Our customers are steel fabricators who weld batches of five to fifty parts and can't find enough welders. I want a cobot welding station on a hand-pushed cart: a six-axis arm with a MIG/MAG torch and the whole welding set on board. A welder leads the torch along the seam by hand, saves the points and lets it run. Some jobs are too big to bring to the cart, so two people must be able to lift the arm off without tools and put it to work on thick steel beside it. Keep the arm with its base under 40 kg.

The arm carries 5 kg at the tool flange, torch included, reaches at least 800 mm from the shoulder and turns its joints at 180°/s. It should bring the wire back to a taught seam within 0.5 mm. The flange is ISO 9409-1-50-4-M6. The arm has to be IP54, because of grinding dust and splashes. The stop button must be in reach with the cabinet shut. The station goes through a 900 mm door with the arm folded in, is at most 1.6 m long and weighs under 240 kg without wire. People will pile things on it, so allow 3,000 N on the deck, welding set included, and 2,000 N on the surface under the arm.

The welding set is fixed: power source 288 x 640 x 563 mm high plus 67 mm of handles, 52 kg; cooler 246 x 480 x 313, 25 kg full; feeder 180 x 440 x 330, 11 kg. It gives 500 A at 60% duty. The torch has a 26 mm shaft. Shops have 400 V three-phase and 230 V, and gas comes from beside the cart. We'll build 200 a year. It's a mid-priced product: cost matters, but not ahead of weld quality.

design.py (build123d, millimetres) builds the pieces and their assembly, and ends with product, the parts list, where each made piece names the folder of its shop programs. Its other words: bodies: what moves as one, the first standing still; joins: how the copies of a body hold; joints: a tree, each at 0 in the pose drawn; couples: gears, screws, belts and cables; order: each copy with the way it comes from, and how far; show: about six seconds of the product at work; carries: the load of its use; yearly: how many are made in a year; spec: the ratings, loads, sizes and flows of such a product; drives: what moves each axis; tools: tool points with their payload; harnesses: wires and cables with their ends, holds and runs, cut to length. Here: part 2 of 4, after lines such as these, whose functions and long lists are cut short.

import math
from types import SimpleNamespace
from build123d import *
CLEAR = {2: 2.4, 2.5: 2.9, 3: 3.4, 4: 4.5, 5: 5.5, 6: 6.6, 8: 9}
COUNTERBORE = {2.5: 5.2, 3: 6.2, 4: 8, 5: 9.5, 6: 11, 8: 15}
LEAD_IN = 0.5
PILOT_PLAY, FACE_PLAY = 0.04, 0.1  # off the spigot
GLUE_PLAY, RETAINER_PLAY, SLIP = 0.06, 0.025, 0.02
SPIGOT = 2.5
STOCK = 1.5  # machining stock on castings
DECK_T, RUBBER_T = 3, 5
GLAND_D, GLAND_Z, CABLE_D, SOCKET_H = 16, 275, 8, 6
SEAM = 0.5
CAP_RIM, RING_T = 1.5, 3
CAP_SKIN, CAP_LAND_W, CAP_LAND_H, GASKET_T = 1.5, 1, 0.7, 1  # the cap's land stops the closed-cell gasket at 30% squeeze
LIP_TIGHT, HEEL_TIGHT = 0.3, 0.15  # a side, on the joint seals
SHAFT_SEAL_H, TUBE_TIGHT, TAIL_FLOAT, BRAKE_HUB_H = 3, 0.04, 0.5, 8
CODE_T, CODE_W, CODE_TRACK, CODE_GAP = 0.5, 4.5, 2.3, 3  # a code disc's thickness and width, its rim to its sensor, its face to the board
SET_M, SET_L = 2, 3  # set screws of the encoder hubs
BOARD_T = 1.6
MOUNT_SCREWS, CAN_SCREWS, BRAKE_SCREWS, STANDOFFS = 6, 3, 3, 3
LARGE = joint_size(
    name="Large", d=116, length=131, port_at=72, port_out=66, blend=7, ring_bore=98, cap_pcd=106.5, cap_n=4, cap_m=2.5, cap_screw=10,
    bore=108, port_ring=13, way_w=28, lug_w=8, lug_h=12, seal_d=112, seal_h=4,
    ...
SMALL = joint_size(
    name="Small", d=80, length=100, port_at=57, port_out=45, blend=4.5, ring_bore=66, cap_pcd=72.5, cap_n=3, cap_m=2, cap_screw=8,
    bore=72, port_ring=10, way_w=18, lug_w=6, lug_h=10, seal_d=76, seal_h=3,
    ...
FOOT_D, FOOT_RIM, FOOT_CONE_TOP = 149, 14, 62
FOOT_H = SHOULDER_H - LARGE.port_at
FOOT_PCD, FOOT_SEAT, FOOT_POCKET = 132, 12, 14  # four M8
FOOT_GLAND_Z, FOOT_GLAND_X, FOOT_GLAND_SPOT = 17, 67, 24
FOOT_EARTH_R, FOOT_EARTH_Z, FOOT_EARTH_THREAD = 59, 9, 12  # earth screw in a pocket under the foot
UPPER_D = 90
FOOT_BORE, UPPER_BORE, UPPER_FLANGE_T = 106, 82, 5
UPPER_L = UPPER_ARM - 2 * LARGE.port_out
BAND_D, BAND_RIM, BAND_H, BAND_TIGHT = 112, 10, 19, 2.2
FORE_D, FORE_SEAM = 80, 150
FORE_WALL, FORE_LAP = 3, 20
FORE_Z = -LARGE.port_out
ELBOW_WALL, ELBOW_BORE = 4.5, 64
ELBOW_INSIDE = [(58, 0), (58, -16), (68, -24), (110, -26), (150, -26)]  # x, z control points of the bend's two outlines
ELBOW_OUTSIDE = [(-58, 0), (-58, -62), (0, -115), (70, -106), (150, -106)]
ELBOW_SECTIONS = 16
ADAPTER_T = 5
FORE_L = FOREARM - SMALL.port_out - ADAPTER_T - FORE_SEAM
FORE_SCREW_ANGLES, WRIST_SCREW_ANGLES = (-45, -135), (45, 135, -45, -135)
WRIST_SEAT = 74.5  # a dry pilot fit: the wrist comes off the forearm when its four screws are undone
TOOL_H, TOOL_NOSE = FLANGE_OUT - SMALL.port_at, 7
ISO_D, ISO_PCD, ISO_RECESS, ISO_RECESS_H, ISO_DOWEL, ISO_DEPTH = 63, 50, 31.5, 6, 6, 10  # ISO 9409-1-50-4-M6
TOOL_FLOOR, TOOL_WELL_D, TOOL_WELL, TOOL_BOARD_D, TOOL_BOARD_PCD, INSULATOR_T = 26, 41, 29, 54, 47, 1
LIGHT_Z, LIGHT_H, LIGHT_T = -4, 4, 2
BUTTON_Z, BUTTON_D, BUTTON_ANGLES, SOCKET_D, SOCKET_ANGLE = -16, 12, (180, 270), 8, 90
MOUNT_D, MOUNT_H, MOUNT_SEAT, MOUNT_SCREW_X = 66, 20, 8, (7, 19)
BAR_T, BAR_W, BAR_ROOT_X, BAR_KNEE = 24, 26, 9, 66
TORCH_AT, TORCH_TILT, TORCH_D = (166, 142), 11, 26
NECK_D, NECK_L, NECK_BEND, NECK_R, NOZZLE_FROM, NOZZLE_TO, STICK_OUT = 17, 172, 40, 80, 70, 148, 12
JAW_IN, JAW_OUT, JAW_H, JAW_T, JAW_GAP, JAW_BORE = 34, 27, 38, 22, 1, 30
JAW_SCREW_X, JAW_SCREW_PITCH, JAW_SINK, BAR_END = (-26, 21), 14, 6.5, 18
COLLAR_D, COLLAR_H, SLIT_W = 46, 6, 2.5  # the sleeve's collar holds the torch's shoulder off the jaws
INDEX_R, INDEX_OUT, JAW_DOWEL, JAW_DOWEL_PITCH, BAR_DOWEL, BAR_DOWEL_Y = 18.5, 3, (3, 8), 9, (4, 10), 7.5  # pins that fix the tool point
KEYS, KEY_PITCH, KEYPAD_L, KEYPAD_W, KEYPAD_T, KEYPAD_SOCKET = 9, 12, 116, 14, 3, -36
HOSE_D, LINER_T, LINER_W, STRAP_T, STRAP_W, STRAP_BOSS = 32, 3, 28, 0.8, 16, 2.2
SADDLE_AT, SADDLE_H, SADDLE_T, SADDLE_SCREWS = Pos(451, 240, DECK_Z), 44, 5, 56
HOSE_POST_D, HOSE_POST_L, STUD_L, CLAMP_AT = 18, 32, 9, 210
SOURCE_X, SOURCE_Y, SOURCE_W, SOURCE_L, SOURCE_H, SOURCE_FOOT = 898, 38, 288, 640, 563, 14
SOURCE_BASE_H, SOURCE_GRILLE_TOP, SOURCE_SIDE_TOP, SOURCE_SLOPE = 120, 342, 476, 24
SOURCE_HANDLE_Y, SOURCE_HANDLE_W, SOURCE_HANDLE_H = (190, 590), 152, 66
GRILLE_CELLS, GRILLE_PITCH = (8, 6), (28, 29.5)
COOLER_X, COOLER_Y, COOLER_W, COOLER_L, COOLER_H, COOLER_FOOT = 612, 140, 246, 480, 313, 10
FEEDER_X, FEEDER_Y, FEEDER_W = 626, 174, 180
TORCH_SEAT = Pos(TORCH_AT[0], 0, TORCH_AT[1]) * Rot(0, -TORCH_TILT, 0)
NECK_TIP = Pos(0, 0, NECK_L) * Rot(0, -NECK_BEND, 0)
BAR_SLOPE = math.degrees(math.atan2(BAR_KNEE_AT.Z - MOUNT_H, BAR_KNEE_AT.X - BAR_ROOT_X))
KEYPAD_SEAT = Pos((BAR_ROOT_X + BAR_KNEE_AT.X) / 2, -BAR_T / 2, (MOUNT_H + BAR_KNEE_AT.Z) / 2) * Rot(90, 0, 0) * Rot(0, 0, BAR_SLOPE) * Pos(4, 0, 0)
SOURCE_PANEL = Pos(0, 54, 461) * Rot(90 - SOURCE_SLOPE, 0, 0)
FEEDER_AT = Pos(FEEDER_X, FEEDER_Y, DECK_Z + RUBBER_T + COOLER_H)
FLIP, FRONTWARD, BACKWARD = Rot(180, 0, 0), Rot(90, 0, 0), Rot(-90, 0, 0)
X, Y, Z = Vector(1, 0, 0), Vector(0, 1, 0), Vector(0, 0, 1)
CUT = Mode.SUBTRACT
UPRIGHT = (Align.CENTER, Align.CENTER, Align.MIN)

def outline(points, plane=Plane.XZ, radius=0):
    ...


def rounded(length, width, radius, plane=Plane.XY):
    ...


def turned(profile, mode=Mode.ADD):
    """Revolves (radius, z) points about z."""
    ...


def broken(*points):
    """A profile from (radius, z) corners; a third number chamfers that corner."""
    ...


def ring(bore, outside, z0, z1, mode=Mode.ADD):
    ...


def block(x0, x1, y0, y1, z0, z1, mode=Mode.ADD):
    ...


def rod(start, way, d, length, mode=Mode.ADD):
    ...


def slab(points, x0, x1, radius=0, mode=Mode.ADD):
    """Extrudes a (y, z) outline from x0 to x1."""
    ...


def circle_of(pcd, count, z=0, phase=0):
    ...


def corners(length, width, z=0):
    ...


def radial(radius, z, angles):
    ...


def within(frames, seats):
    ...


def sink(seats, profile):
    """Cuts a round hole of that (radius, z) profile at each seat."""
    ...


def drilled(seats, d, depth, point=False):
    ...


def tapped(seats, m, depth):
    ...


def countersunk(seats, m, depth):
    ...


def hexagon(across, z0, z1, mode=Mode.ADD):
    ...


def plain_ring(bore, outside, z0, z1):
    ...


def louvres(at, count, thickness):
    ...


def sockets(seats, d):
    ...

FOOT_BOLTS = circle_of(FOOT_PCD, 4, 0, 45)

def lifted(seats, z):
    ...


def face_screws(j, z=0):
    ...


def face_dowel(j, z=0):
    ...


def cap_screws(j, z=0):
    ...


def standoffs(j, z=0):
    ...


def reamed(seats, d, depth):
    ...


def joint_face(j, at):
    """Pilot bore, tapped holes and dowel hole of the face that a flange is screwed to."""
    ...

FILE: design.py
def make_rotor(j):
    with BuildPart() as rotor:
        ring(j.rotor_seat, j.rotor_d, j.stack_z - 1, j.stack_top + 1)
        with Locations((0, 0, (j.stack_z + j.stack_top) / 2)), PolarLocations(j.rotor_d / 2, j.poles):
            Box(4, 1, j.stack_h + 2, mode=CUT)  # gaps between the magnets
    return rotor.part


def make_bearing_ring(size, outer):
    # sealed on both sides; balls and seals are drawn with the outer ring
    bore, outside, width = size
    groove, mid, edge = (outside - bore) / 24, width / 2, (outside if outer else bore) / 2
    split = bore / 2 + 0.16 * (outside - bore) + 0.04 * outer
    face = split + 2 * groove * outer
    with BuildPart() as race:
        turned(broken((edge, 0, 0.3), (face, 0), (face, 0.5), (split, mid - 1), (split - groove, mid), (split, mid + 1), (face, width - 0.5), (face, width), (edge, width, 0.3)))
    return race.part


def make_wave_spring(j):
    return plain_ring(j.bearing_d - 4.5, j.bearing_d - 1, j.can_top - 2, j.can_top - 1)  # 2.5 free, pressed to 1; drawn without its waves


def make_brake_body(j):
    with BuildPart() as brake:
        ring(j.shaft_d + 3, j.brake_d, j.can_top, j.brake_top)
        ring(j.shaft_d, j.brake_pcd - j.small_m - 1, j.can_top + 1.8, j.can_top + 5.2, CUT)  # the disc's room, brake released
        seats = circle_of(j.brake_pcd, BRAKE_SCREWS, j.brake_top, 30)
        drilled(seats, COUNTERBORE[j.small_m], j.brake_h - j.brake_seat)
        drilled(seats, CLEAR[j.small_m], j.brake_h)
    return brake.part


def make_brake_disc(j):
    """Its hub slips over the shaft's flats, and lies between the shaft's shoulder and the encoder hub."""
    with BuildPart() as disc:
        rod((0, 0, j.disc_z), Z, j.brake_pcd - j.small_m - 2, 3)
        rod((0, 0, j.disc_z), Z, j.shaft_d + 2, BRAKE_HUB_H)
        with BuildSketch(Plane.XY.offset(j.disc_z)):
            Circle(j.shaft_end / 2)
            Rectangle(j.flats + SLIP, j.shaft_d, mode=Mode.INTERSECT)
        extrude(amount=BRAKE_HUB_H, mode=CUT)
    return disc.part


def motor_hub_screw(j):
    return radial(j.flats / 2 + SET_L, j.brake_top + 2.2, [0])


def output_hub_screw(j):
    return radial((j.tail_d - SLIP) / 2 + SET_L, j.code_z + 1.4, [0])


def motor_hub_profile(j):
    bore, skirt, hub, rim = j.shaft_end / 2, j.shaft_d / 2 + 1, j.flats / 2 + SET_L, j.code_d[1] / 2
    low, seat, pilot, recess = j.disc_z + BRAKE_HUB_H, j.code_z - CODE_T, rim - CODE_W - SLIP / 2, j.code_d[0] / 2 + 0.4
    return broken((bore, low, 0.3), (skirt, low, 0.3), (skirt, j.brake_top + 0.5), (hub, j.brake_top + 0.5), (hub, seat - 2.2), (rim, seat - 2.2), (rim, seat),
                  (pilot, seat), (pilot, j.code_z), (recess, j.code_z), (recess, seat - 1.3), (bore, seat - 1.3))


def make_motor_hub(j):
    with BuildPart() as hub:
        turned(motor_hub_profile(j))
        drilled(motor_hub_screw(j), SET_M, SET_L + 1)
    return hub.part


def output_hub_profile(j):
    bore, skirt, hub, rim = j.tail_d / 2, j.tail_d / 2 + 1, (j.code_hub_d - SLIP) / 2, j.code_d[0] / 2
    low, seat, top = j.tail_top + TAIL_FLOAT, j.code_z - CODE_T, j.tube_top + 1.5
    return broken((bore, low, 0.3), (skirt, low, 0.3), (skirt, seat - 0.9), (rim, seat - 0.9), (rim, seat), (hub, seat), (hub, top, LEAD_IN),
                  (j.tube_bore / 2, top, 1), (j.tube_bore / 2, j.tube_top), (bore, j.tube_top))


def make_output_hub(j):
    """Stops on the wire tube's end; its flared mouth keeps the wires off the tube's rim."""
    with BuildPart() as hub:
        turned(output_hub_profile(j))
        drilled(output_hub_screw(j), SET_M, SET_L + 1)
    return hub.part


def make_motor_code_ring(j):
    return plain_ring(j.code_d[1] - 2 * CODE_W, j.code_d[1], j.code_z - CODE_T, j.code_z)


def make_output_code_ring(j):
    return plain_ring(j.code_hub_d, j.code_d[0], j.code_z - CODE_T, j.code_z)


STANDOFF_THREAD = 5


def make_standoff(j):
    height = j.board_z - j.can_top
    with BuildPart() as spacer:
        hexagon(j.standoff_af, 0, height)
        rod((0, 0, 0), -Z, j.small_m, STANDOFF_THREAD)
        drilled([Pos(0, 0, height)], j.small_m, STANDOFF_THREAD + 1)
    return spacer.part


def make_drive_board(j):
    with BuildPart() as board:
        ring(j.code_hub_d + 1, j.board_d, 0, BOARD_T)
        extrude(rounded(40, j.notch_w, 3, Plane((j.notch_x + 20, 0, 0))), BOARD_T, mode=CUT)  # way for the leads
        drilled(standoffs(j, BOARD_T), j.small_m + 0.2, BOARD_T)
    return board.part


def lip_seal(shaft, seat, z, height):
    """Drawn free: the lip presses on the shaft, the heel in its seat."""
    lip, root, heel = shaft / 2 - LIP_TIGHT, shaft / 2 + 1, seat / 2 + HEEL_TIGHT
    with BuildPart() as seal:
        turned([(root, z), (heel, z), (heel, z + height), (root, z + height), (lip, z + 1.8), (lip, z + 1.2)])
    return seal.part


def make_joint_seal(j):
    return lip_seal(j.flange_d, j.seal_d, SEAM, j.seal_h)


def make_shaft_seal(j):
    """Keeps the reducer's grease out of the gap between wire tube and rotor shaft."""
    return lip_seal(j.tube_d, j.shaft_seal_d, j.cam_z, SHAFT_SEAL_H)


def make_cap_gasket(j):
    with BuildPart() as gasket:
        ring(j.ring_bore - 2, j.d - 2 * CAP_LAND_W - 0.4, 0, GASKET_T)
        drilled(cap_screws(j, GASKET_T), CLEAR[j.cap_m], GASKET_T)
    return gasket.part


def cap_profile(j):
    crown, top, land = j.ring_bore / 2 - 0.2, CAP_RIM + RING_T, j.d / 2 - CAP_LAND_W
    return broken((0, top - CAP_SKIN), (crown - 2, top - CAP_SKIN), (crown - 2, 0), (land, 0), (land, -CAP_LAND_H), (j.d / 2, -CAP_LAND_H),
                  (j.d / 2, CAP_RIM), (crown, CAP_RIM), (crown, top, 0.3), (0, top))


def make_cap(j):
    with BuildPart() as cap:
        turned(cap_profile(j))
        drilled(cap_screws(j, CAP_RIM), CLEAR[j.cap_m], CAP_RIM)
    return cap.part


def cap_ring_profile(j):
    return broken((j.ring_bore / 2, 0, 0.3), (j.d / 2, 0), (j.d / 2, RING_T, 1), (j.ring_bore / 2, RING_T))


def make_cap_ring(j):
    with BuildPart() as trim:
        turned(cap_ring_profile(j))
        countersunk(cap_screws(j, RING_T), j.cap_m, RING_T)
    return trim.part


# ---- Links
def foot_profile():
    pilot, under = LARGE.pilot / 2, FOOT_H - LARGE.port_ring
    return broken((FOOT_BORE / 2, 0, LEAD_IN), (FOOT_D / 2, 0, LEAD_IN), (FOOT_D / 2, FOOT_RIM), (LARGE.d / 2, FOOT_CONE_TOP, 8), (LARGE.d / 2, FOOT_H, 0.3),
                  (pilot, FOOT_H, LEAD_IN), (pilot, under), (FOOT_BORE / 2, under, 3))


FOOT_GLAND = radial(FOOT_GLAND_X, FOOT_GLAND_Z, [0])
FOOT_EARTH = Pos(0, FOOT_EARTH_R, FOOT_EARTH_Z) * FLIP


def make_foot():
    with BuildPart() as foot:
        turned(foot_profile())
        tapped(face_screws(LARGE, FOOT_H), LARGE.face_m, LARGE.face_depth)
        reamed(face_dowel(LARGE, FOOT_H), LARGE.dowel[0], LARGE.dowel[1] / 2)
        with BuildSketch(Plane.XY.offset(FOOT_SEAT)):
            with PolarLocations(FOOT_PCD / 2 + FOOT_POCKET, 4, 45):
                SlotOverall(3 * FOOT_POCKET, FOOT_POCKET)
        extrude(amount=FOOT_H, mode=CUT)
        drilled(lifted(FOOT_BOLTS, FOOT_SEAT), CLEAR[8], FOOT_SEAT)
        rod((FOOT_GLAND_X, 0, FOOT_GLAND_Z), X, FOOT_GLAND_SPOT, 20, CUT)
        drilled(FOOT_GLAND, GLAND_D, 20)
        with BuildSketch(Plane((0, FOOT_EARTH_R - FOOT_POCKET / 2, 0))):
            SlotOverall(2 * FOOT_POCKET, FOOT_POCKET, rotation=90)
        extrude(amount=FOOT_EARTH_Z, mode=CUT)
        tapped([FOOT_EARTH], 5, FOOT_EARTH_THREAD)
    return foot.part


UPPER_ENDS = [Pos(), Pos(0, 0, UPPER_L) * Rot(180, 0, 0)]


def upper_tube_profile():
    pilot, rim = (LARGE.pilot - FACE_PLAY) / 2, LARGE.flange_d / 2
    end = [(UPPER_BORE / 2, -SPIGOT), (pilot, -SPIGOT, LEAD_IN), (pilot, 0), (rim, 0, 0.3), (rim, UPPER_FLANGE_T), (UPPER_D / 2, UPPER_FLANGE_T)]
    return broken(*end, *[(r, UPPER_L - z, *rest) for r, z, *rest in end[::-1]])


def make_upper_arm_tube():
    with BuildPart() as tube:
        turned(upper_tube_profile())
        drilled(within(UPPER_ENDS, face_screws(LARGE, UPPER_FLANGE_T)), CLEAR[LARGE.face_m], UPPER_FLANGE_T)
        drilled(within(UPPER_ENDS, face_dowel(LARGE, UPPER_FLANGE_T)), LARGE.dowel[0] + SLIP, UPPER_FLANGE_T)
    return tube.part


def band_profile():
    flange, tube = (LARGE.flange_d - BAND_TIGHT) / 2, (UPPER_D - BAND_TIGHT) / 2
    return [(flange, 0), (BAND_D / 2 + 0.5, 0), (BAND_D / 2, BAND_RIM), (UPPER_D / 2 + 1.5, BAND_H), (tube, BAND_H), (tube, BAND_H - 2.5), (flange, BAND_RIM - 0.5)]


def make_cover_band():
    with BuildPart() as band:
        turned(band_profile())
    return band.part


def elbow_loft(wall):
    inside, outside = (Edge.make_bezier(*[(x, 0, z) for x, z in points]) for points in (ELBOW_INSIDE, ELBOW_OUTSIDE))
    sections = []
    for k in range(ELBOW_SECTIONS + 1):
        share = k / ELBOW_SECTIONS
        near, far = inside @ (share * (0.45 + 0.55 * share ** 2)), outside @ share
        arcs = [Edge.make_circle((near - far).length / 2 - wall, Plane.XY, start, start + 90) for start in range(0, 360, 90)]
        sections.append(Plane((near + far) / 2, near - far, Y.cross(near - far)) * Wire(arcs))
    return Solid.make_loft(sections)


def elbow_room(prints=1):
    inside = elbow_loft(ELBOW_WALL)
    with BuildPart() as room:
        add(inside)
        block(-LARGE.d, FORE_SEAM - 6, -LARGE.d, LARGE.d, -2 * LARGE.d, -LARGE.port_ring, Mode.INTERSECT)
        rod((0, 0, prints), -Z, LARGE.pilot - 2 * STOCK, prints + LARGE.port_ring + 2)
        rod((FORE_SEAM - 8, 0, FORE_Z), X, ELBOW_BORE, 8 + FORE_LAP + prints)
    return room.part


FORE_SPIGOT_D = FORE_D - 2 * FORE_WALL - 0.2
ELBOW_END = Pos(FORE_SEAM, 0, FORE_Z) * Rot(0, 90, 0)
FORE_SCREWS = radial(FORE_D / 2, FORE_LAP / 2, FORE_SCREW_ANGLES) + radial(FORE_D / 2, FORE_L - FORE_LAP / 2, WRIST_SCREW_ANGLES)
ELBOW_SCREWS = within([ELBOW_END], radial(FORE_SPIGOT_D / 2, FORE_LAP / 2, FORE_SCREW_ANGLES))
ADAPTER_SCREWS = radial(WRIST_SEAT / 2, ADAPTER_T + FORE_LAP / 2, WRIST_SCREW_ANGLES)


def make_elbow():
    skin, room = elbow_loft(0), elbow_room()
    with BuildPart() as elbow:
        add(skin)
        rod((FORE_SEAM, 0, FORE_Z), X, FORE_SPIGOT_D, FORE_LAP)
        chamfer(elbow.edges().filter_by(GeomType.CIRCLE).sort_by(Axis.X)[-1], LEAD_IN)
        add(room, mode=CUT)
        joint_face(LARGE, Pos())
        drilled(ELBOW_SCREWS, 3, 8)
    return elbow.part


def forearm_tube_profile():
    bore, floor = FORE_D / 2 - FORE_WALL, FORE_L - FORE_LAP - 1
    return broken((bore, 0), (FORE_D / 2, 0), (FORE_D / 2, FORE_L), (WRIST_SEAT / 2, FORE_L, LEAD_IN), (WRIST_SEAT / 2, floor), (bore, floor))


def make_forearm_tube():
    with BuildPart() as tube:
        turned(forearm_tube_profile())
        countersunk(FORE_SCREWS, 3, 6)
    return tube.part


ADAPTER_TOP = ADAPTER_T + FORE_LAP


def wrist_adapter_profile():
    bore, pilot, spigot = SMALL.pilot / 2 - 2, (SMALL.pilot - FACE_PLAY) / 2, (WRIST_SEAT - PILOT_PLAY) / 2
    return broken((bore, -SPIGOT), (pilot, -SPIGOT, LEAD_IN), (pilot, 0), (FORE_D / 2, 0), (FORE_D / 2, ADAPTER_T), (spigot, ADAPTER_T),
                  (spigot, ADAPTER_TOP, LEAD_IN), (bore, ADAPTER_TOP, LEAD_IN))


def make_wrist_adapter():
    with BuildPart() as adapter:
        turned(wrist_adapter_profile())
        drilled(face_screws(SMALL, ADAPTER_TOP), CLEAR[SMALL.face_m], ADAPTER_TOP)
        reamed(within(face_dowel(SMALL), [FLIP]), SMALL.dowel[0] + SLIP, SMALL.dowel[1] / 2 + 1)
        drilled(ADAPTER_SCREWS, 3, 13)
    return adapter.part


ISO_SCREWS, ISO_PIN = circle_of(ISO_PCD, 4, 0, 45), circle_of(ISO_PCD, 1, 0, 180)
TOOL_FACE = Pos(0, 0, -TOOL_H) * FLIP
BUTTONS, TOOL_SOCKET = radial(SMALL.d / 2, BUTTON_Z, BUTTON_ANGLES), radial(SMALL.d / 2, BUTTON_Z, [SOCKET_ANGLE])
LIGHT_LEAD = radial(SMALL.d / 2 - LIGHT_T, LIGHT_Z - LIGHT_H / 2, [0])
TOOL_BOARD_SCREWS = circle_of(TOOL_BOARD_PCD, 2, 0, 22.5)


def tool_flange_profile():
    rim, pilot, nose = SMALL.d / 2, SMALL.pilot / 2, (ISO_D - PILOT_PLAY) / 2
    return broken((0, ISO_RECESS_H - TOOL_H), (ISO_RECESS / 2, ISO_RECESS_H - TOOL_H), (ISO_RECESS / 2, -TOOL_H, LEAD_IN), (nose, -TOOL_H, LEAD_IN), (nose, TOOL_NOSE - TOOL_H),
                  (rim, TOOL_NOSE - TOOL_H, 2), (rim, 0, 0.3), (pilot, 0, LEAD_IN), (pilot, -TOOL_FLOOR), (TOOL_WELL_D / 2, -TOOL_FLOOR), (TOOL_WELL_D / 2, -TOOL_WELL), (0, -TOOL_WELL))


def make_tool_flange():
    with BuildPart() as flange:
        turned(tool_flange_profile())
        ring(SMALL.d - 2 * LIGHT_T, SMALL.d + 2, LIGHT_Z - LIGHT_H, LIGHT_Z, CUT)
        tapped(face_screws(SMALL), SMALL.face_m, SMALL.face_depth)
        reamed(face_dowel(SMALL), SMALL.dowel[0], SMALL.dowel[1] / 2)
        tapped(within([TOOL_FACE], ISO_SCREWS), 6, ISO_DEPTH)
        reamed(within([TOOL_FACE], ISO_PIN), ISO_DOWEL, ISO_DOWEL)
        tapped(lifted(TOOL_BOARD_SCREWS, -TOOL_FLOOR), 2.5, 5)
        drilled(BUTTONS, BUTTON_D, 14)
        drilled(TOOL_SOCKET, SOCKET_D, 14)
        drilled(LIGHT_LEAD, 3, 12)
    return flange.part


def make_board_insulator():
    with BuildPart() as insulator:
        ring(TOOL_WELL_D - 1, TOOL_BOARD_D + 1, 0, INSULATOR_T)
        drilled(lifted(TOOL_BOARD_SCREWS, INSULATOR_T), CLEAR[2.5], INSULATOR_T)
    return insulator.part


def make_tool_board():
    with BuildPart() as board:
        Cylinder(TOOL_BOARD_D / 2, BOARD_T, align=UPRIGHT)
        drilled(lifted(TOOL_BOARD_SCREWS, BOARD_T), 2.7, BOARD_T)
    return board.part


def make_light_ring():
    return plain_ring(SMALL.d - 2 * LIGHT_T + GLUE_PLAY, SMALL.d, LIGHT_Z - LIGHT_H + 0.1, LIGHT_Z - 0.1)


def make_wrist_button():
    with BuildPart() as button:
        turned([(0, -10), (BUTTON_D / 2, -10), (BUTTON_D / 2, 0), (7, 0), (6.3, 1.2), (4.6, 1.2), (4.6, 0.5), (4.2, 0.5), (4.2, 1.6), (0, 1.6)])
    return button.part


def make_tool_socket():
    with BuildPart() as socket:
        turned([(0, -10), (SOCKET_D / 2, -10), (SOCKET_D / 2, 0), (5.5, 0), (5.5, 2), (4, 2), (4, 5), (3, 5), (3, 0), (0, 0)])
    return socket.part


# ---- Torch mount
BAR_SCREWS = [Pos(x, 0, 0) for x in MOUNT_SCREW_X]
BAR_DOWELS = [Pos(x, side * BAR_DOWEL_Y, MOUNT_H) for x, side in zip(MOUNT_SCREW_X, (1, -1))]
JAW_DOWELS = [Pos(JAW_SCREW_X[0] + step * JAW_DOWEL_PITCH / 2, BAR_T / 2, 0) * FRONTWARD for step in (-1, 1)]
SLEEVE_DOWEL, TORCH_INDEX = Pos(0, INDEX_R, JAW_H / 2), Pos(0, -INDEX_R, JAW_H / 2 + COLLAR_H)
MOUNT_SPIGOT, BAR_SCREW_SEAT, BAR_THREAD = 4, 10, 11


def torch_mount_profile():
    spigot = (ISO_RECESS - PILOT_PLAY) / 2
    return broken((0, -MOUNT_SPIGOT), (spigot, -MOUNT_SPIGOT, LEAD_IN), (spigot, 0), (MOUNT_D / 2, 0, LEAD_IN), (MOUNT_D / 2, MOUNT_H, 1), (0, MOUNT_H))


def make_torch_mount():
    with BuildPart() as mount:
        turned(torch_mount_profile())
        with BuildSketch(Plane.XY.offset(MOUNT_SEAT)):
            with PolarLocations(ISO_PCD / 2 + FOOT_POCKET, 4, 45):
                SlotOverall(3 * FOOT_POCKET, FOOT_POCKET)
        extrude(amount=MOUNT_H, mode=CUT)
        drilled(lifted(ISO_SCREWS, MOUNT_SEAT), CLEAR[6], MOUNT_SEAT)
        reamed(within(ISO_PIN, [FLIP]), ISO_DOWEL + SLIP, ISO_DOWEL + 1)
        drilled(lifted(BAR_SCREWS, MOUNT_H), CLEAR[5], MOUNT_H)
        reamed(BAR_DOWELS, BAR_DOWEL[0], BAR_DOWEL[1] / 2)
        drilled(lifted(BAR_SCREWS, BAR_SCREW_SEAT), COUNTERBORE[5], BAR_SCREW_SEAT + MOUNT_SPIGOT)
    return mount.part


def jaw_screws(y):
    return [Pos(x, y, step * JAW_SCREW_PITCH / 2) * Rot(90, 0, 0) for x in JAW_SCREW_X for step in (-1, 1)]


def bar_outline():
    root = BAR_W / 2 / math.sin(math.radians(BAR_SLOPE))
    mitre = BAR_W / 2 * math.tan(math.radians(BAR_SLOPE - TORCH_TILT) / 2)
    far = [(TORCH_SEAT * Pos(x, 0, z)).position for x, z in ((mitre - BAR_KNEE, -BAR_W / 2), (-BAR_END, -BAR_W / 2), (-BAR_END, BAR_W / 2), (-mitre - BAR_KNEE, BAR_W / 2))]
    with BuildSketch(Plane.XZ) as sketch:
        Polygon((BAR_ROOT_X - root, MOUNT_H), (BAR_ROOT_X + root, MOUNT_H), *[(p.X, p.Z) for p in far], align=None)
        fillet(sketch.vertices().sort_by(Axis.X)[2:4], 12)
    return sketch.sketch


def make_teach_bar():
    with BuildPart() as bar:
        extrude(bar_outline(), BAR_T / 2, both=True)
        extrude(rounded(KEYPAD_L, KEYPAD_W, KEYPAD_W / 2, Plane(KEYPAD_SEAT)), -KEYPAD_T, mode=CUT)
        drilled([KEYPAD_SEAT * Pos(KEYPAD_SOCKET, 0, 0)], SOCKET_D + 0.5, BAR_T)
        drilled(within([TORCH_SEAT], jaw_screws(-BAR_T / 2)[:2]), CLEAR[5], BAR_T)
        tapped(within(lifted(BAR_SCREWS, MOUNT_H), [FLIP]), 5, BAR_THREAD)
        reamed(within(BAR_DOWELS, [FLIP]), BAR_DOWEL[0] + SLIP / 2, BAR_DOWEL[1] / 2 + 0.5)
        reamed(within([TORCH_SEAT], within(JAW_DOWELS, [FLIP])), JAW_DOWEL[0] + SLIP / 2, JAW_DOWEL[1] / 2 + 0.5)
    return bar.part


def make_keypad():
    with BuildPart() as pad:
        extrude(rounded(KEYPAD_L - 0.4, KEYPAD_W - 0.4, KEYPAD_W / 2), -KEYPAD_T)
        with GridLocations(KEY_PITCH, 0, KEYS, 1):
            Cylinder(4, 1.2, align=UPRIGHT)
        rod((KEYPAD_SOCKET, 0, 0), -Z, SOCKET_D, BAR_T + 8)  # M8 socket
    return pad.part


def make_teach_plug():
    with BuildPart() as plug:
        turned(broken((SOCKET_D / 2, 0), (6.5, 0), (6.5, 12), (5.5, 12), (5.5, 30, 2), (0, 30), (0, 7), (SOCKET_D / 2, 7)))
        rod((0, 0, 23), X, 9, 16)
    return plug.part


def make_torch_jaw(side):
    """The screws pass the jaw at -y, and hold in the jaw at +y."""
    with BuildPart() as jaw:
        block(-JAW_IN, JAW_OUT, side * JAW_GAP / 2, side * JAW_T, -JAW_H / 2, JAW_H / 2)
        fillet(jaw.edges().filter_by(Axis.Y), 3)
        block(-JAW_IN, 0.5 - BAR_END, -BAR_T / 2, BAR_T / 2, -JAW_H, JAW_H, CUT)
        Hole(JAW_BORE / 2)
        drilled(jaw_screws(-JAW_T), 5 if side > 0 else CLEAR[5], 2 * JAW_T)
        if side < 0:
            drilled(jaw_screws(-JAW_T), COUNTERBORE[5], JAW_SINK)
        else:
            reamed(JAW_DOWELS, JAW_DOWEL[0], JAW_DOWEL[1] / 2)
            reamed([SLEEVE_DOWEL], JAW_DOWEL[0], JAW_DOWEL[1] - INDEX_OUT)
    return jaw.part


def torch_sleeve_profile():
    half = JAW_H / 2
    return broken((TORCH_D / 2, -half), (JAW_BORE / 2, -half, LEAD_IN), (JAW_BORE / 2, half), (COLLAR_D / 2, half), (COLLAR_D / 2, half + COLLAR_H, LEAD_IN), (TORCH_D / 2, half + COLLAR_H, LEAD_IN))


def make_torch_sleeve():
    """Blind holes on opposite faces of the collar key the torch to the jaw, with no metal between them."""
    with BuildPart() as sleeve:
        turned(torch_sleeve_profile())
        block(0, JAW_BORE, -SLIT_W / 2, SLIT_W / 2, -JAW_H, JAW_H, CUT)
        reamed([SLEEVE_DOWEL * FLIP, TORCH_INDEX], JAW_DOWEL[0] + SLIP, INDEX_OUT + 0.2)
    return sleeve.part


TORCH_TAIL = 40


def make_torch_body():
    bend, shoulder = (NECK_TIP * Pos(0, 0, NOZZLE_FROM)).position, JAW_H / 2 + COLLAR_H
    with BuildPart() as torch:
        turned([(0, -TORCH_TAIL), (TORCH_D / 2, -TORCH_TAIL), (TORCH_D / 2, shoulder), (22, shoulder), (22, 46), (12, 60), (0, 60)])
        rod(TORCH_INDEX.position, -Z, JAW_DOWEL[0], INDEX_OUT)  # index pin
        with BuildLine() as path:
            FilletPolyline((0, 0, 60), (0, 0, NECK_L), bend, radius=NECK_R)
        with BuildSketch(Plane.XY.offset(60)):
            Circle(NECK_D / 2)
        sweep(path=path.wire())
    return torch.part


def make_neck_nut():
    return plain_ring(NECK_D, NECK_D + 4, 60, 76)


def make_gas_nozzle():
    with BuildPart() as nozzle:
        turned([(0, NOZZLE_FROM), (9, NOZZLE_FROM), (9, NOZZLE_FROM + 12), (10.5, NOZZLE_FROM + 12), (10.5, NOZZLE_TO - 22), (8.5, NOZZLE_TO), (7.5, NOZZLE_TO),
                (7.5, NOZZLE_TO - 30), (3.5, NOZZLE_TO - 30), (3, NOZZLE_TO), (0.6, NOZZLE_TO + 1), (0.6, NOZZLE_TO + STICK_OUT), (0, NOZZLE_TO + STICK_OUT)])  # as one with contact tip and wire
    return nozzle.part


def make_clamp_liner(d):
    return plain_ring(d, d + 2 * LINER_T, -LINER_W / 2, LINER_W / 2)


def make_band_clamp(d):
    # T-bolt band with an M6 stud along +x; drawn tightened, as one with its bolt
    inner = d / 2 + LINER_T
    with BuildPart() as clamp:
        ring(2 * inner, 2 * (inner + STRAP_T), -STRAP_W / 2, STRAP_W / 2)
        rod((inner - 2, 0, 0), X, STRAP_W - 2, 2 + STRAP_T + STRAP_BOSS)
        rod((inner, 0, 0), X, 6, STRAP_T + STRAP_BOSS + STUD_L)
        for x in (-10, 10):
            rod((x, math.sqrt((inner + 5) ** 2 - x * x), 1 - STRAP_W / 2), Z, 10, STRAP_W - 2)
        rod((-24, inner + 4.5, 0), X, 5, 44)
        rod((-22, inner + 4.5, 0), X, 10, 6)
        Hole(inner)
    return clamp.part


def make_hose_saddle():
    # its hinged lid snaps open by hand, so that the hose pack can follow the arm off the cart; drawn shut and as one
    with BuildPart() as saddle:
        extrude(rounded(SADDLE_SCREWS + 14, 24, 4), SADDLE_T)
        extrude(rounded(SADDLE_H - 2, SADDLE_H, 4, Plane.XZ.shift_origin((0, 0, SADDLE_H / 2))), 12, both=True)
        block(-8, 8, -18, 0, SADDLE_H - 3, SADDLE_H)  # thumb tab
        rod((0, -20, SADDLE_H / 2), Y, HOSE_D, 40, CUT)
        drilled(circle_of(SADDLE_SCREWS, 2, SADDLE_T), CLEAR[5], SADDLE_T)
    return saddle.part


def hose_post_profile():
    return broken((3, 0), (HOSE_POST_D / 2, 0, 1), (HOSE_POST_D / 2, HOSE_POST_L, 1), (3, HOSE_POST_L))


def make_hose_post():
    with BuildPart() as post:
        turned(hose_post_profile())
    return post.part


# ---- Power source; x from its middle, y from its front, z from the top of its rubber feet
SOURCE_HALF = SOURCE_W / 2
SOURCE_SIDE = [(36, SOURCE_BASE_H), (100, SOURCE_BASE_H), (125, 90), (125, SOURCE_FOOT + 4), (SOURCE_L - 14, SOURCE_FOOT + 4), (SOURCE_L - 14, SOURCE_SIDE_TOP),
               (176, SOURCE_SIDE_TOP), (150, 425), (128, 418), (36, SOURCE_GRILLE_TOP)]
SOURCE_PORTS = {name: Pos(x, SOURCE_L, z) * BACKWARD for name, (x, z) in {"weld": (-110, 440), "work": (-75, 55), "feeder": (-110, 400), "cooler": (-110, 150), "data": (-110, 60), "mains": (-40, 110)}.items()}
SOURCE_FEET = [Pos(x, y, 0) for x in (-110, 110) for y in (150, SOURCE_L - 70)]


def make_rubber_foot(d):
    with BuildPart() as foot:
        turned(broken((0, -RUBBER_T), (d / 2, -RUBBER_T, 1), (d / 2, 0), (0, 0)))
    return foot.part


def screw_wells(y, z):
    """A round well with a screw head in each flank of a moulding."""
    for side in (-1, 1):
        sink([Plane((side * SOURCE_HALF, y, z), z_dir=X * side).location], [(0, 0), (19, 0), (16, -4), (5, -4), (4, -1.5), (0, -1.5)])


def source_plan(mode=Mode.INTERSECT):
    half = SOURCE_HALF
    extrude(outline([(16 - half, 0), (half - 16, 0), (half, 26), (half, SOURCE_L), (-half, SOURCE_L), (-half, 26)], Plane.XY, 6), SOURCE_H, dir=Z, mode=mode)


def make_source_case():
    """Chassis, top cover and back."""
    inner = SOURCE_HALF - 1.5
    with BuildPart() as case:
        slab([*SOURCE_SIDE[:3], (125, SOURCE_FOOT), (SOURCE_L, SOURCE_FOOT), (SOURCE_L, SOURCE_H - 60), (SOURCE_L - 18, SOURCE_H), (140, SOURCE_H), *SOURCE_SIDE[6:]], -SOURCE_HALF, SOURCE_HALF)
        fillet(case.edges().filter_by(Axis.Y).group_by(Axis.Z)[-1], 10)
        slab(SOURCE_SIDE, inner, SOURCE_HALF, mode=CUT)
        slab(SOURCE_SIDE, -SOURCE_HALF, -inner, mode=CUT)
        slab([(30, 130), (135, 130), (135, 20), (SOURCE_L - 20, 20), (SOURCE_L - 20, SOURCE_H - 10), (185, SOURCE_H - 10), (185, 420), (50, 332), (30, 332)], 2 - inner, inner - 2, mode=CUT)
        with Locations(Plane.XZ.offset(-SOURCE_L)), Locations((0, 290)), GridLocations(0, 16, 1, 12):
            Box(200, 7, 44, mode=CUT)  # air outlet
        sockets(SOURCE_PORTS.values(), 28)
        with Locations(*SOURCE_FEET):
            Cylinder(18, SOURCE_FOOT, align=UPRIGHT)
        for side in (-1, 1):
            for y in (205, 415, SOURCE_L - 24):
                rod((side * SOURCE_HALF, y, SOURCE_SIDE_TOP + 12), X * side, 10, 1.5)  # screw heads
        rod((0, SOURCE_L - 36, SOURCE_H), Z, 10, 1.5)
    return case.part


def make_source_inverter():
    """Fan, heat sinks, transformer, choke, capacitors and boards."""
    with BuildPart() as inverter:
        block(-2, 2, 190, 600, 20, 420)
        block(-125, 125, 200, 600, 418, 420)
        block(-70, 70, 150, 270, 20, 150)
        rod((-60, 210, 240), X, 100, 120)
        with Locations((0, 420, 250)), Locations(*[(0, 0, 22 * k) for k in range(-5, 6)]):
            Box(170, 220, 4)
        rod((0, 555, 280), Y, 200, 50)
        with Locations((0, 500, 420)), GridLocations(70, 70, 2, 2):
            Cylinder(25, 90, align=UPRIGHT)
        block(-90, 90, 220, 380, 420, 445)
    return inverter.part


def make_source_side(way):
    face = way * SOURCE_HALF
    with BuildPart() as side:
        slab(SOURCE_SIDE, min(face, face - way * 1.5), max(face, face - way * 1.5))
        louvres(Plane((face - way * 1.5, 188, 272), (0, way, 0), (way, 0, 0)).location, 6, 1.5)
        for y, z in ((52, 322), (52, 150), (178, 455), (SOURCE_L - 24, 450), (SOURCE_L - 24, 325), (140, 36), (340, 36), (SOURCE_L - 24, 36)):
            rod((face, y, z), X * way, 10, 1.5)  # screw heads
    return side.part


def make_source_hood():
    with BuildPart() as hood:
        slab([(0, SOURCE_GRILLE_TOP), *SOURCE_SIDE[:5:-1], (140, SOURCE_H), (79, SOURCE_H - 10), (0, 375)], -SOURCE_HALF, SOURCE_HALF)
        rims = [e for e in hood.edges() if abs(e.center().X) > SOURCE_HALF - 1 and e.center().Z > 450 and e.center().Y < 120]
        chamfer(rims, 9)
        source_plan()
        loft([rounded(208, 176, 3, Plane(SOURCE_PANEL)), rounded(250, 190, 6, Plane(SOURCE_PANEL).offset(18))], mode=CUT)
        screw_wells(134, 466)
        for x in (-SOURCE_HALF, SOURCE_HALF - 1):
            slab([(42, 382), (45, 382), (116, 449), (113, 449)], x, x + 1, mode=CUT)  # crease along the flank
    return hood.part


def make_source_panel():
    with BuildPart() as panel:
        extrude(rounded(204, 172, 3), 1.5)
        with Locations((0, 10, 1.5)), GridLocations(32, 0, 6, 1):
            Cylinder(8, 1.5, align=UPRIGHT)
        with Locations((-28, -48, 1.5)), GridLocations(28, 0, 5, 1):
            Cylinder(8, 1.5, align=UPRIGHT)
        for middle, grid in (((0, 26), (32, 0, 6, 1)), ((-28, -23), (28, 9, 5, 3)), ((56, 54), (68, 14, 2, 2))):  # signal lamps
            with Locations((*middle, 1.5)), GridLocations(*grid):
                Cylinder(2, 0.8, align=UPRIGHT)
    return panel.part

def make_source_display(width):
    with BuildPart() as display:
        Box(width, 26, 1, align=UPRIGHT)
    return display.part


def make_knob(d, height):
    with BuildPart() as knob:
        turned(broken((0, 0), (0.62 * d, 0), (0.62 * d, 3), (d / 2, 4), (0.45 * d, height, 1.5), (0, height)))
        with Locations((0, 0, 5)), PolarLocations(0.53 * d, 8):
            Cylinder(0.1 * d, height, align=UPRIGHT, mode=CUT)
        rod((0, 0, 0), Z, 6, 13, CUT)
    return knob.part


def make_source_grille():
    with BuildPart() as grille:
        block(-SOURCE_HALF, SOURCE_HALF, 0, 36, SOURCE_BASE_H, SOURCE_GRILLE_TOP)
        source_plan()
        with Locations(Plane.XZ), Locations((0, 236)):
            with GridLocations(*GRILLE_PITCH, *GRILLE_CELLS):
                Box(GRILLE_PITCH[0] - 6, GRILLE_PITCH[1] - 6, 28, mode=CUT)
            with Locations((0, 6)), GridLocations(*GRILLE_PITCH, *GRILLE_CELLS):
                Box(GRILLE_PITCH[0] - 10, 8, 80, mode=CUT)
            with GridLocations(240, 0, 2, 1):
                Box(3, 240, 6, mode=CUT)
    return grille.part


def make_source_base():
    with BuildPart() as base:
        slab([(0, SOURCE_BASE_H), (4, 34), (20, SOURCE_FOOT - 4), (125, SOURCE_FOOT - 4), *SOURCE_SIDE[2:0:-1]], -SOURCE_HALF, SOURCE_HALF)
        source_plan()
        block(-112, 112, -1, 18, 40, SOURCE_BASE_H - 10, CUT)
        for x, d, out in ((72, 46, 20), (-72, 30, 6), (0, 22, 6)):  # twist-lock and control sockets
            rod((x, 18, 73), -Y, d, out)
            rod((x, 30, 73), -Y, 13, 40, CUT)
        screw_wells(78, 45)
    return base.part


def make_source_handle():
    half, top = SOURCE_HANDLE_W / 2, SOURCE_HANDLE_H
    with BuildPart() as handle:
        for way in (-1, 1):
            loft([rounded(48, 62, 6, Plane((way * (half + 4), 0, 0))), rounded(28, 32, 6, Plane((way * (half - 3), 0, top)))])
        extrude(rounded(26, 16, 5, Plane.YZ.offset(-half).shift_origin((-half, 0, top - 14))), 2 * half)
    return handle.part


def make_source_grip():
    with BuildPart() as grip:
        Box(SOURCE_HANDLE_W - 38, 24, 7, align=UPRIGHT)
        fillet(grip.edges().filter_by(Axis.X).group_by(Axis.Z)[-1], 5)
    return grip.part


# ---- Water cooler
COOLER_HALF = COOLER_W / 2
COOLER_FILLER, COOLER_WINDOW = (-17, 62), Plane((-8, 0, 188), (0, 0, 1), (0, -1, 0))
COOLER_SUPPLY = Pos(50, COOLER_L, 150) * BACKWARD
COOLER_COUPLINGS = [Pos(100, 0, z) * FRONTWARD for z in (232, 268)]  # self-sealing
COOLER_REAR_COUPLINGS = [Pos(-60, COOLER_L, z) * BACKWARD for z in (180, 216)]  # flow and return, beside the front pair in the circuit
COOLER_FEET = within([Pos(0, COOLER_L / 2, 0)], corners(COOLER_W - 50, COOLER_L - 70))
COUPLING_L = 20


def make_cooler_cover():
    with BuildPart() as cover:
        block(-COOLER_HALF, COOLER_HALF, 2, COOLER_L - 2, COOLER_FOOT + 2, COOLER_H)
        fillet(cover.edges().filter_by(Axis.Y).group_by(Axis.Z)[-1], 5)
        block(2 - COOLER_HALF, COOLER_HALF - 2, 0, COOLER_L, 0, COOLER_H - 2, CUT)
        rod((*COOLER_FILLER, COOLER_H), -Z, 40, 2, CUT)
        with Locations((0, 360, 160)), GridLocations(0, 14, 1, 10):
            Box(COOLER_W + 2, 6, 150, mode=CUT)  # air slots
        for way in (-1, 1):
            for y in (18, COOLER_L - 18):
                for z in (40, COOLER_H - 45):
                    rod((way * COOLER_HALF, y, z), X * way, 8, 2)  # screw heads
        rod((0, 14, COOLER_H), Z, 8, 2)
    return cover.part


def make_cooler_chassis():
    with BuildPart() as chassis:
        block(-COOLER_HALF, COOLER_HALF, 0, COOLER_L, COOLER_FOOT, COOLER_H - 1)
        block(-COOLER_W, COOLER_W, 2, COOLER_L - 2, COOLER_FOOT + 2, COOLER_H, CUT)
        extrude(rounded(154, 16, 8, COOLER_WINDOW), -2, mode=CUT)
        with Locations(COOLER_WINDOW), Locations((0, 20)), GridLocations(10, 0, 15, 1):
            Box(1.2, 7, 1, mode=CUT)  # level scale
        for x in (-113, 86):
            rod((x, 0, 170), -Y, 8, 2)  # screw heads
        with Locations(*COOLER_FEET):
            Cylinder(14, COOLER_FOOT, align=UPRIGHT)
        sockets([COOLER_SUPPLY], 20)
        rod((0, 230, COOLER_FOOT + 50), Y, 100, 190)  # pump
        block(70, 115, 240, 460, COOLER_FOOT, 280)  # radiator
        rod((70, 350, 195), -X, 150, 45)  # fan
    return chassis.part


def make_cooler_tank():
    with BuildPart() as tank:
        block(-105, 90, 2, 205, COOLER_FOOT + 2, 290)
        extrude(rounded(154, 16, 8, COOLER_WINDOW), -2)
        rod((*COOLER_FILLER, 290), Z, 40, COOLER_H - 290)
        rod((*COOLER_FILLER, COOLER_H), Z, 58, 18)  # filler cap
        with Locations((*COOLER_FILLER, COOLER_H + 3)), PolarLocations(31, 12):
            Cylinder(3.5, 18, align=UPRIGHT, mode=CUT)
    return tank.part


def make_cooler_switch():
    with BuildPart() as switch:
        Box(22, 30, 2, align=UPRIGHT)
        slab([(-11, 2), (11, 2), (11, 8), (0, 5), (-11, 4)], -8, 8)
    return switch.part


def make_cooler_coupling():
    with BuildPart() as coupling:
        turned(broken((3, 0), (13, 0), (13, 5), (10, 5), (10, COUPLING_L, 2), (3, COUPLING_L)))
    return coupling.part


# ---- Wire feeder; x from its middle, y from its front, z from the cooler's top
FEEDER_HALF, FEEDER_BACK, FEEDER_FLOOR, FEEDER_SHEET = FEEDER_W / 2, 440, 36, 3
CHEEK = [(-3, 55), (22, 24), (250, 24), (222, 326), (-3, 218)]
CHEEK_WINDOW = [(32, 72), (200, 72), (190, 215), (150, 240), (32, 190)]
CHEEK_W, CHEEK_R, CHEEK_EDGE_R, WINDOW_R, WINDOW_RIM = 14, 22, 4, 12, 8
GRIP_AT, GRIP_D = (203, 300), 26
CROSS_BAR, CROSS_BAR_W = Pos(0, 139, 279) * Rot(22, 0, 0), 44
SPOOL_POST, SPOOL_POST_T = [(340, 12), (FEEDER_BACK, 12), (FEEDER_BACK, 245), (375, 245)], 14
DESK_X, DESK_FRONT, DESK_BACK = (FEEDER_SHEET - FEEDER_HALF, -4), -3, 118
DESK_Y, DESK_Z, DESK_SLOPE = 60, 223, 33
DESK_TOP, DESK_FACE = Pos(sum(DESK_X) / 2, DESK_Y, DESK_Z) * Rot(DESK_SLOPE, 0, 0), Pos(0, DESK_FRONT, 0) * FRONTWARD
FEEDER_KNOBS, INCH_BUTTON = [DESK_TOP * Pos(2, y, 0) for y in (-36, 36)], DESK_TOP * Pos(26, 0, 0)
FEEDER_NIPPLE, FEEDER_SOCKET, RATING_PLATE = (DESK_FACE * Pos(x, z, 0) for x, z in ((-68, 98), (-32, 96), (-46, 149)))
RATING_PLATE_SIZE = (72, 54, 0.8)
WIRE_X, WIRE_Z, WIRE_WAY = 38, 141, 3
ROLL_D, ROLL_W, ROLL_PIN, ROLL_PLAY, ROLL_Y = 36, 14, 10, 0.1, (92, 152)
ROLL_GAP, ROLL_GROOVE = 0.7, 0.5  # on 1.2 wire
ROLLS = [Pos(WIRE_X, y, WIRE_Z + side * (ROLL_D + ROLL_GAP) / 2) * Rot(0, 90, 0) for side in (-1, 1) for y in ROLL_Y]  # two driven ones, and two that press on them
FEED_WALL_X, FEED_INSULATOR_T, FEED_FACE_X = DESK_X[1] + FEEDER_SHEET, 5, WIRE_X - ROLL_W / 2 - ROLL_PLAY
FEED_Y, FEED_Z, FEED_OUT_X, FEED_END_T = (45, 205), (88, 205), 62, 18
PRESSURE_ARM_T = 8
PRESSURE_KNOB, PRESSURE_KNOB_D, PRESSURE_KNOB_L, PRESSURE_STEM = Pos(WIRE_X, 92, 226) * Rot(76, 0, 0), 30, 40, 10
KNOB_SCREW = Pos(0, 0, PRESSURE_KNOB_L - 2)
CROSS_BAR_SCREWS = [CROSS_BAR * Pos(x, 0, FEEDER_SHEET) for x in (-36, -12)]
CHEEK_SCREWS = [Pos(-FEEDER_HALF, 17, z) * Rot(0, -90, 0) for z in (92, 126)]
FEEDER_SCREWS = [*CROSS_BAR_SCREWS, *CHEEK_SCREWS, PRESSURE_KNOB * KNOB_SCREW]
FEED_MOTOR, FEED_MOTOR_D, FEED_MOTOR_L = Pos(DESK_X[1], 172, WIRE_Z) * Rot(0, -90, 0), 106, 74
FEED_FLANGE_T, FEED_SCREW_L = 5, 25
FEED_MOTOR_SCREWS = [Rot(0, 0, angle) * Pos(FEED_MOTOR_D / 2 - 10, 0, FEED_FLANGE_T) for angle in (20, -90, 160)]  # their insulating bushes are left out
FEED_SCREW_SEATS = within([FEED_MOTOR], FEED_MOTOR_SCREWS)
SOCKET_FLANGE_T = 4
SOCKET_SCREWS = circle_of(31, 3, SOCKET_FLANGE_T, 90)
SOCKET_HOLES = within([FEEDER_SOCKET], lifted(SOCKET_SCREWS, -SOCKET_FLANGE_T))
FEEDER_OUTLET = Pos(WIRE_X, FEED_Y[0], WIRE_Z) * FRONTWARD
FEEDER_PORTS = {**{name: Pos(x, FEEDER_BACK, 20) * BACKWARD for name, x in {"water": -74, "gas": -45, "weld": 0, "control": 45}.items()},
                **{name: Pos(2 - FEEDER_HALF, y, 20) * Rot(0, -90, 0) for name, y in {"torch": 420, "torch gas": 385}.items()}}
FEEDER_FEET = [Pos(x, y, RUBBER_T) for x in (-76, 76) for y in (100, FEEDER_BACK - 15)]
SPOOL_HUB, SPOOL_SEAT, SPOOL_W, SPOOL_HUB_D = Pos(8 - FEEDER_HALF, 410, 197) * Rot(0, 75, 0), 23, 103, 50  # ISO 544 S300 spool: 300 across, 50.5 bore
SPINDLE_D, SPINDLE_L, SPINDLE_SHOULDER = 16, 100, 19
LATCH_L, LATCH_W, LATCH_T = 54, 12, 8
LATCH_PIN, LATCH_PIN_D = (4 - SPOOL_HUB_D / 2, -LATCH_W / 2, SPOOL_SEAT + SPOOL_W + 3), 3
OUTLET_BORE, OUTLET_L, NIPPLE_L, TORCH_PLUG_D, TORCH_PLUG_L = 16, 32, 26, 19, 5
OUTLET_SCREW = Pos(0, OUTLET_BORE / 2 - 0.05, 22) * BACKWARD  # its tip clamps the torch plug's pin
TORCH_PLUG = FEEDER_AT * FEEDER_OUTLET * Pos(0, 0, OUTLET_L)


def feeder_cheek():
    """The right one: a pressed pan, flanged inward at its rim and round its window."""
    outside, inside = Plane.YZ.offset(FEEDER_HALF), Plane.YZ.offset(FEEDER_HALF - FEEDER_SHEET)
    pan, collar = offset(outline(CHEEK, inside, CHEEK_R), -FEEDER_SHEET), offset(outline(CHEEK_WINDOW, outside, WINDOW_R), FEEDER_SHEET)
    with BuildPart() as cheek:
        slab(CHEEK, FEEDER_HALF - CHEEK_W, FEEDER_HALF, CHEEK_R)
        fillet(cheek.faces().sort_by(Axis.X)[-1].edges(), CHEEK_EDGE_R)
        extrude(pan, CHEEK_W, dir=-X, mode=CUT)
        extrude(collar, WINDOW_RIM, dir=-X)
        slab(CHEEK_WINDOW, FEEDER_HALF - CHEEK_W, FEEDER_HALF, WINDOW_R, CUT)
    return cheek.part


def desk_outline():
    return [(DESK_FRONT, 66), (DESK_FRONT + 24, FEEDER_FLOOR), (DESK_BACK, FEEDER_FLOOR), *((y, DESK_Z + (y - DESK_Y) * math.tan(math.radians(DESK_SLOPE))) for y in (DESK_BACK, DESK_FRONT))]


def make_feeder_frame():
    cheek, inner = feeder_cheek(), FEEDER_HALF - FEEDER_SHEET
    with BuildPart() as frame:
        add([cheek, cheek.mirror(Plane.YZ)])
        slab([(32, 25), (230, 25), (230, FEEDER_FLOOR), (16, FEEDER_FLOOR)], -inner, inner)  # floor
        block(2 - FEEDER_HALF, FEEDER_HALF - 2, 85, FEEDER_BACK, RUBBER_T, FEEDER_FLOOR - 2)  # tray, with the weld bar and the gas and water lines in it
        slab([(DESK_BACK, FEEDER_FLOOR), (238, FEEDER_FLOOR), (220, 255), (DESK_BACK, 255)], DESK_X[1], FEED_WALL_X)  # the drive's wall
        slab([(236, FEEDER_FLOOR - 2), (239, FEEDER_FLOOR - 2), (220, 268), (217, 268)], -inner, inner)  # back wall
        rod((WIRE_X, 200, WIRE_Z), Y, 30, 50, CUT)  # the wire's way in
        slab(desk_outline(), *DESK_X, mode=CUT)
        rod((-inner, *GRIP_AT), X, GRIP_D - 6, 2 * inner)
        with Locations(CROSS_BAR):
            Box(2 * inner, CROSS_BAR_W, 2 * FEEDER_SHEET)
            with Locations((-60, 0)):
                Cylinder(9, 10, mode=CUT)
        drilled(FEED_SCREW_SEATS, CLEAR[8], FEED_SCREW_L)
        drilled(CROSS_BAR_SCREWS, 5, 2 * FEEDER_SHEET)
        drilled(CHEEK_SCREWS, CLEAR[5], FEEDER_SHEET)
        slab(SPOOL_POST, 2 - FEEDER_HALF, 2 - FEEDER_HALF + SPOOL_POST_T, 14)
        with Locations(Plane((2 - FEEDER_HALF, SPOOL_HUB.position.Y, SPOOL_HUB.position.Z), Z, -X)), PolarLocations(28, 3):
            Cylinder(6.5, 5, align=UPRIGHT)  # the spindle's bolts
        with Locations(SPOOL_HUB):
            Cylinder(SPOOL_HUB_D / 2 - 4, SPINDLE_SHOULDER, align=UPRIGHT)
            Cylinder(SPINDLE_D / 2, SPINDLE_L, align=UPRIGHT)
            with Locations((0, 0, SPINDLE_L)):
                Cylinder(SPINDLE_D - 2, 10, align=UPRIGHT)  # nut of the hub's drag brake
        sockets(FEEDER_PORTS.values(), 22)
    return frame.part


def make_feeder_grip():
    with BuildPart() as grip:
        half = FEEDER_HALF - CHEEK_W
        turned(broken((GRIP_D / 2 - 3, -half), (GRIP_D / 2, -half, 1), (GRIP_D / 2, half, 1), (GRIP_D / 2 - 3, half)))
    return grip.part


def make_feeder_desk():
    """It holds both potentiometers and the gas valve."""
    with BuildPart() as desk:
        slab(desk_outline(), *DESK_X, 5)
        fillet(desk.faces().sort_by(Axis.X)[-1].edges(), 3)
        with Locations(*FEEDER_KNOBS):
            Cylinder(3, 14, align=UPRIGHT)
        drilled([FEEDER_NIPPLE, INCH_BUTTON], 12, 10)
        drilled(CHEEK_SCREWS, 5, 12)
        drilled(SOCKET_HOLES, 3, 8)
    return desk.part


def make_rating_plate():
    width, height, thick = RATING_PLATE_SIZE
    with BuildPart() as plate:
        extrude(rounded(width, height, 2), thick)
    return plate.part


def make_feeder_socket():
    """For a hand torch's trigger."""
    with BuildPart() as trigger:
        flange = SOCKET_FLANGE_T
        turned(broken((0, 0), (20, 0), (20, flange, 1), (11, flange), (11, 13, 1), (8, 13), (8, flange), (0, flange)))
        with Locations(*circle_of(7, 2, flange)):
            Cylinder(1.2, 7, align=UPRIGHT)
        drilled(SOCKET_SCREWS, CLEAR[3], flange)
    return trigger.part


def make_feeder_motor():
    """Disc motor on its spur gearbox."""
    radius = FEED_MOTOR_D / 2
    with BuildPart() as motor:
        turned(broken((0, 0), (radius, 0), (radius, FEED_FLANGE_T), (radius - 17, FEED_FLANGE_T), (radius - 17, 36), (radius, 36, 2), (radius, FEED_MOTOR_L - 12, 5),
                      (20, FEED_MOTOR_L - 10), (20, FEED_MOTOR_L, 3), (0, FEED_MOTOR_L)))
        with Locations(*circle_of(FEED_MOTOR_D - 36, 2, FEED_MOTOR_L - 12)):
            Cylinder(8, 10, align=UPRIGHT)  # brush caps
        drilled(FEED_MOTOR_SCREWS, CLEAR[5], FEED_FLANGE_T)
    return motor.part


def make_feeder_insulator():
    with BuildPart() as plate:
        block(FEED_WALL_X, FEED_WALL_X + FEED_INSULATOR_T, DESK_BACK, FEED_Y[1] + 4, FEED_Z[0] - 4, FEED_Z[1])  # keeps the live wire off the frame
        drilled(FEED_SCREW_SEATS, CLEAR[5], FEED_SCREW_L)
    return plate.part


def roll_pins(seats):
    with Locations(*seats):
        Cylinder(ROLL_PIN / 2, ROLL_W + 2 * ROLL_PLAY)
        with Locations((0, 0, ROLL_W / 2 + ROLL_PLAY)):
            Cylinder(ROLL_PIN - 1, 6, align=UPRIGHT)


def make_feeder_drive():
    """Die-cast housing of the four-roll drive, with the rolls' gears inside."""
    (front, back), (low, top) = FEED_Y, FEED_Z
    with BuildPart() as drive:
        slab([(front, low), (back, low), (back, top), (front + 16, top), (front, top - 32)], FEED_WALL_X + FEED_INSULATOR_T, FEED_OUT_X, 8)
        block(FEED_FACE_X, FEED_OUT_X, front + FEED_END_T, back - FEED_END_T, low + 10, top, CUT)
        block(FEED_FACE_X - PRESSURE_ARM_T, FEED_OUT_X, front + FEED_END_T, back - FEED_END_T, WIRE_Z + 6, top, CUT)  # the pressure arm's seat
        block(FEED_FACE_X, WIRE_X + 6, ROLL_Y[0] + 20, ROLL_Y[1] - 20, WIRE_Z - 6, WIRE_Z + 6)  # guide between the pairs of rolls
        roll_pins(ROLLS[:2])
        with Locations(FEEDER_OUTLET * Pos(4, -34, 0)):
            Cylinder(7, 8, align=UPRIGHT)  # the weld bar's bolt
        drilled([FEEDER_OUTLET], 20, 10)
        drilled([FEEDER_OUTLET], WIRE_WAY, back - front)
        drilled(FEED_SCREW_SEATS, 5, FEED_SCREW_L + 3)
    return drive.part


def make_feeder_roll():
    bore, rim, half = (ROLL_PIN + ROLL_PLAY) / 2, ROLL_D / 2, ROLL_W / 2
    with BuildPart() as roll:
        turned(broken((bore, -half), (rim, -half, 1), (rim, -ROLL_GROOVE), (rim - ROLL_GROOVE, 0), (rim, ROLL_GROOVE), (rim, half, 1), (bore, half)))
    return roll.part


def make_pressure_arm():
    # drawn shut, without its pivot and the spring inside its knob
    front, back, top = FEED_Y[0] + FEED_END_T, FEED_Y[1] - FEED_END_T, FEED_Z[1]
    with BuildPart() as arm:
        slab([(front, WIRE_Z + 8), (back, WIRE_Z + 8), (back, top), (140, top), (128, top + 30), (104, top + 30), (100, top), (front, top)], FEED_FACE_X - PRESSURE_ARM_T, FEED_OUT_X - 6, 5)
        block(FEED_FACE_X, FEED_OUT_X, front, back, WIRE_Z, WIRE_Z + ROLL_D + 4, CUT)
        roll_pins(ROLLS[2:])
        with Locations(PRESSURE_KNOB):
            Cylinder(PRESSURE_STEM / 2, PRESSURE_KNOB_L)
    return arm.part


def make_pressure_knob():
    rim, top = PRESSURE_KNOB_D / 2, PRESSURE_KNOB_L
    with BuildPart() as knob:
        turned(broken((PRESSURE_STEM / 2, 0), (rim - 2, 0), (rim, 8), (rim, top, 2), (9, top), (9, top - 2), (0, top - 2), (0, top / 2 + 4), (PRESSURE_STEM / 2, top / 2 + 4)))
        with Locations(*circle_of(PRESSURE_KNOB_D + 3, 10, 12)):
            Cylinder(3, top, align=UPRIGHT, mode=CUT)
        drilled([KNOB_SCREW], 5, 12)
    return knob.part


def make_spool_hub():
    """The user loads the spool."""
    bore, rim, root, nut, end = (SPINDLE_D + ROLL_PLAY) / 2, SPOOL_HUB_D / 2, SPINDLE_SHOULDER + ROLL_PLAY, SPINDLE_L - ROLL_PLAY, SPOOL_SEAT + SPOOL_W
    with BuildPart() as hub:
        turned(broken((bore, root), (rim + 10, root), (rim + 10, SPOOL_SEAT, 1), (rim, SPOOL_SEAT), (rim, end + LATCH_T, 5), (SPINDLE_D, end + LATCH_T), (SPINDLE_D, nut), (bore, nut)))
        block(-rim, rim, -LATCH_W / 2, LATCH_W / 2, end, end + 2 * LATCH_T, CUT)
        rod(LATCH_PIN, Y, LATCH_PIN_D, LATCH_W)
    return hub.part


def make_spool_latch():
    """Stood up across the hub's end, it keeps the spool on."""
    with BuildPart() as latch:
        extrude(rounded(LATCH_L + SPINDLE_D + 4, LATCH_W, 4, Plane(((SPINDLE_D + 4 - LATCH_L) / 2, 0, SPOOL_SEAT + SPOOL_W))), LATCH_T)
        chamfer(latch.edges().group_by(Axis.Z)[-1], 1.5)
        rod(LATCH_PIN, Y, LATCH_PIN_D, LATCH_W, CUT)
    return latch.part


def make_feeder_outlet():
    with BuildPart() as outlet:
        ring(OUTLET_BORE, 28, 0, OUTLET_L)
        ring(6, 20, -8, 1)
        drilled([OUTLET_SCREW * Pos(0, 0, 7)], 6, 10)
    return outlet.part


def make_torch_plug():
    """The wire enters the liner through its pin."""
    pin, body = OUTLET_BORE / 2 - 0.05, TORCH_PLUG_D / 2
    with BuildPart() as plug:
        turned(broken((2, 2 - OUTLET_L, 1), (pin, 2 - OUTLET_L, 1), (pin, 0), (body, 0), (body, TORCH_PLUG_L, 1), (2, TORCH_PLUG_L)))
    return plug.part


def make_inch_button():
    with BuildPart() as button:
        turned(broken((0, -8), (6, -8), (6, 0), (8, 0), (8, 4), (5.5, 4), (5.5, 11, 1), (0, 11)))
    return button.part


def make_gas_nipple():
    """Self-sealing; for a hand torch."""
    with BuildPart() as nipple:
        hexagon(17, 0, 7)
        ring(6, 12, -8, NIPPLE_L)
    return nipple.part


def make_feeder_dial():
    with BuildPart() as dial:
        ring(7, 56, 0, 1)
        with Locations((0, 0, 1)), PolarLocations(24, 11, -45, 270, endpoint=True):
            Box(5, 1, 0.6, mode=CUT)
    return dial.part


# ---- Places
def copies(frames, part, seats=(Pos(),)):
    return [place * part for place in within(frames, seats)]


def bearing_seats(j):
    return [Pos(0, 0, j.front_bearing), Pos(0, 0, j.rear_bearing)]
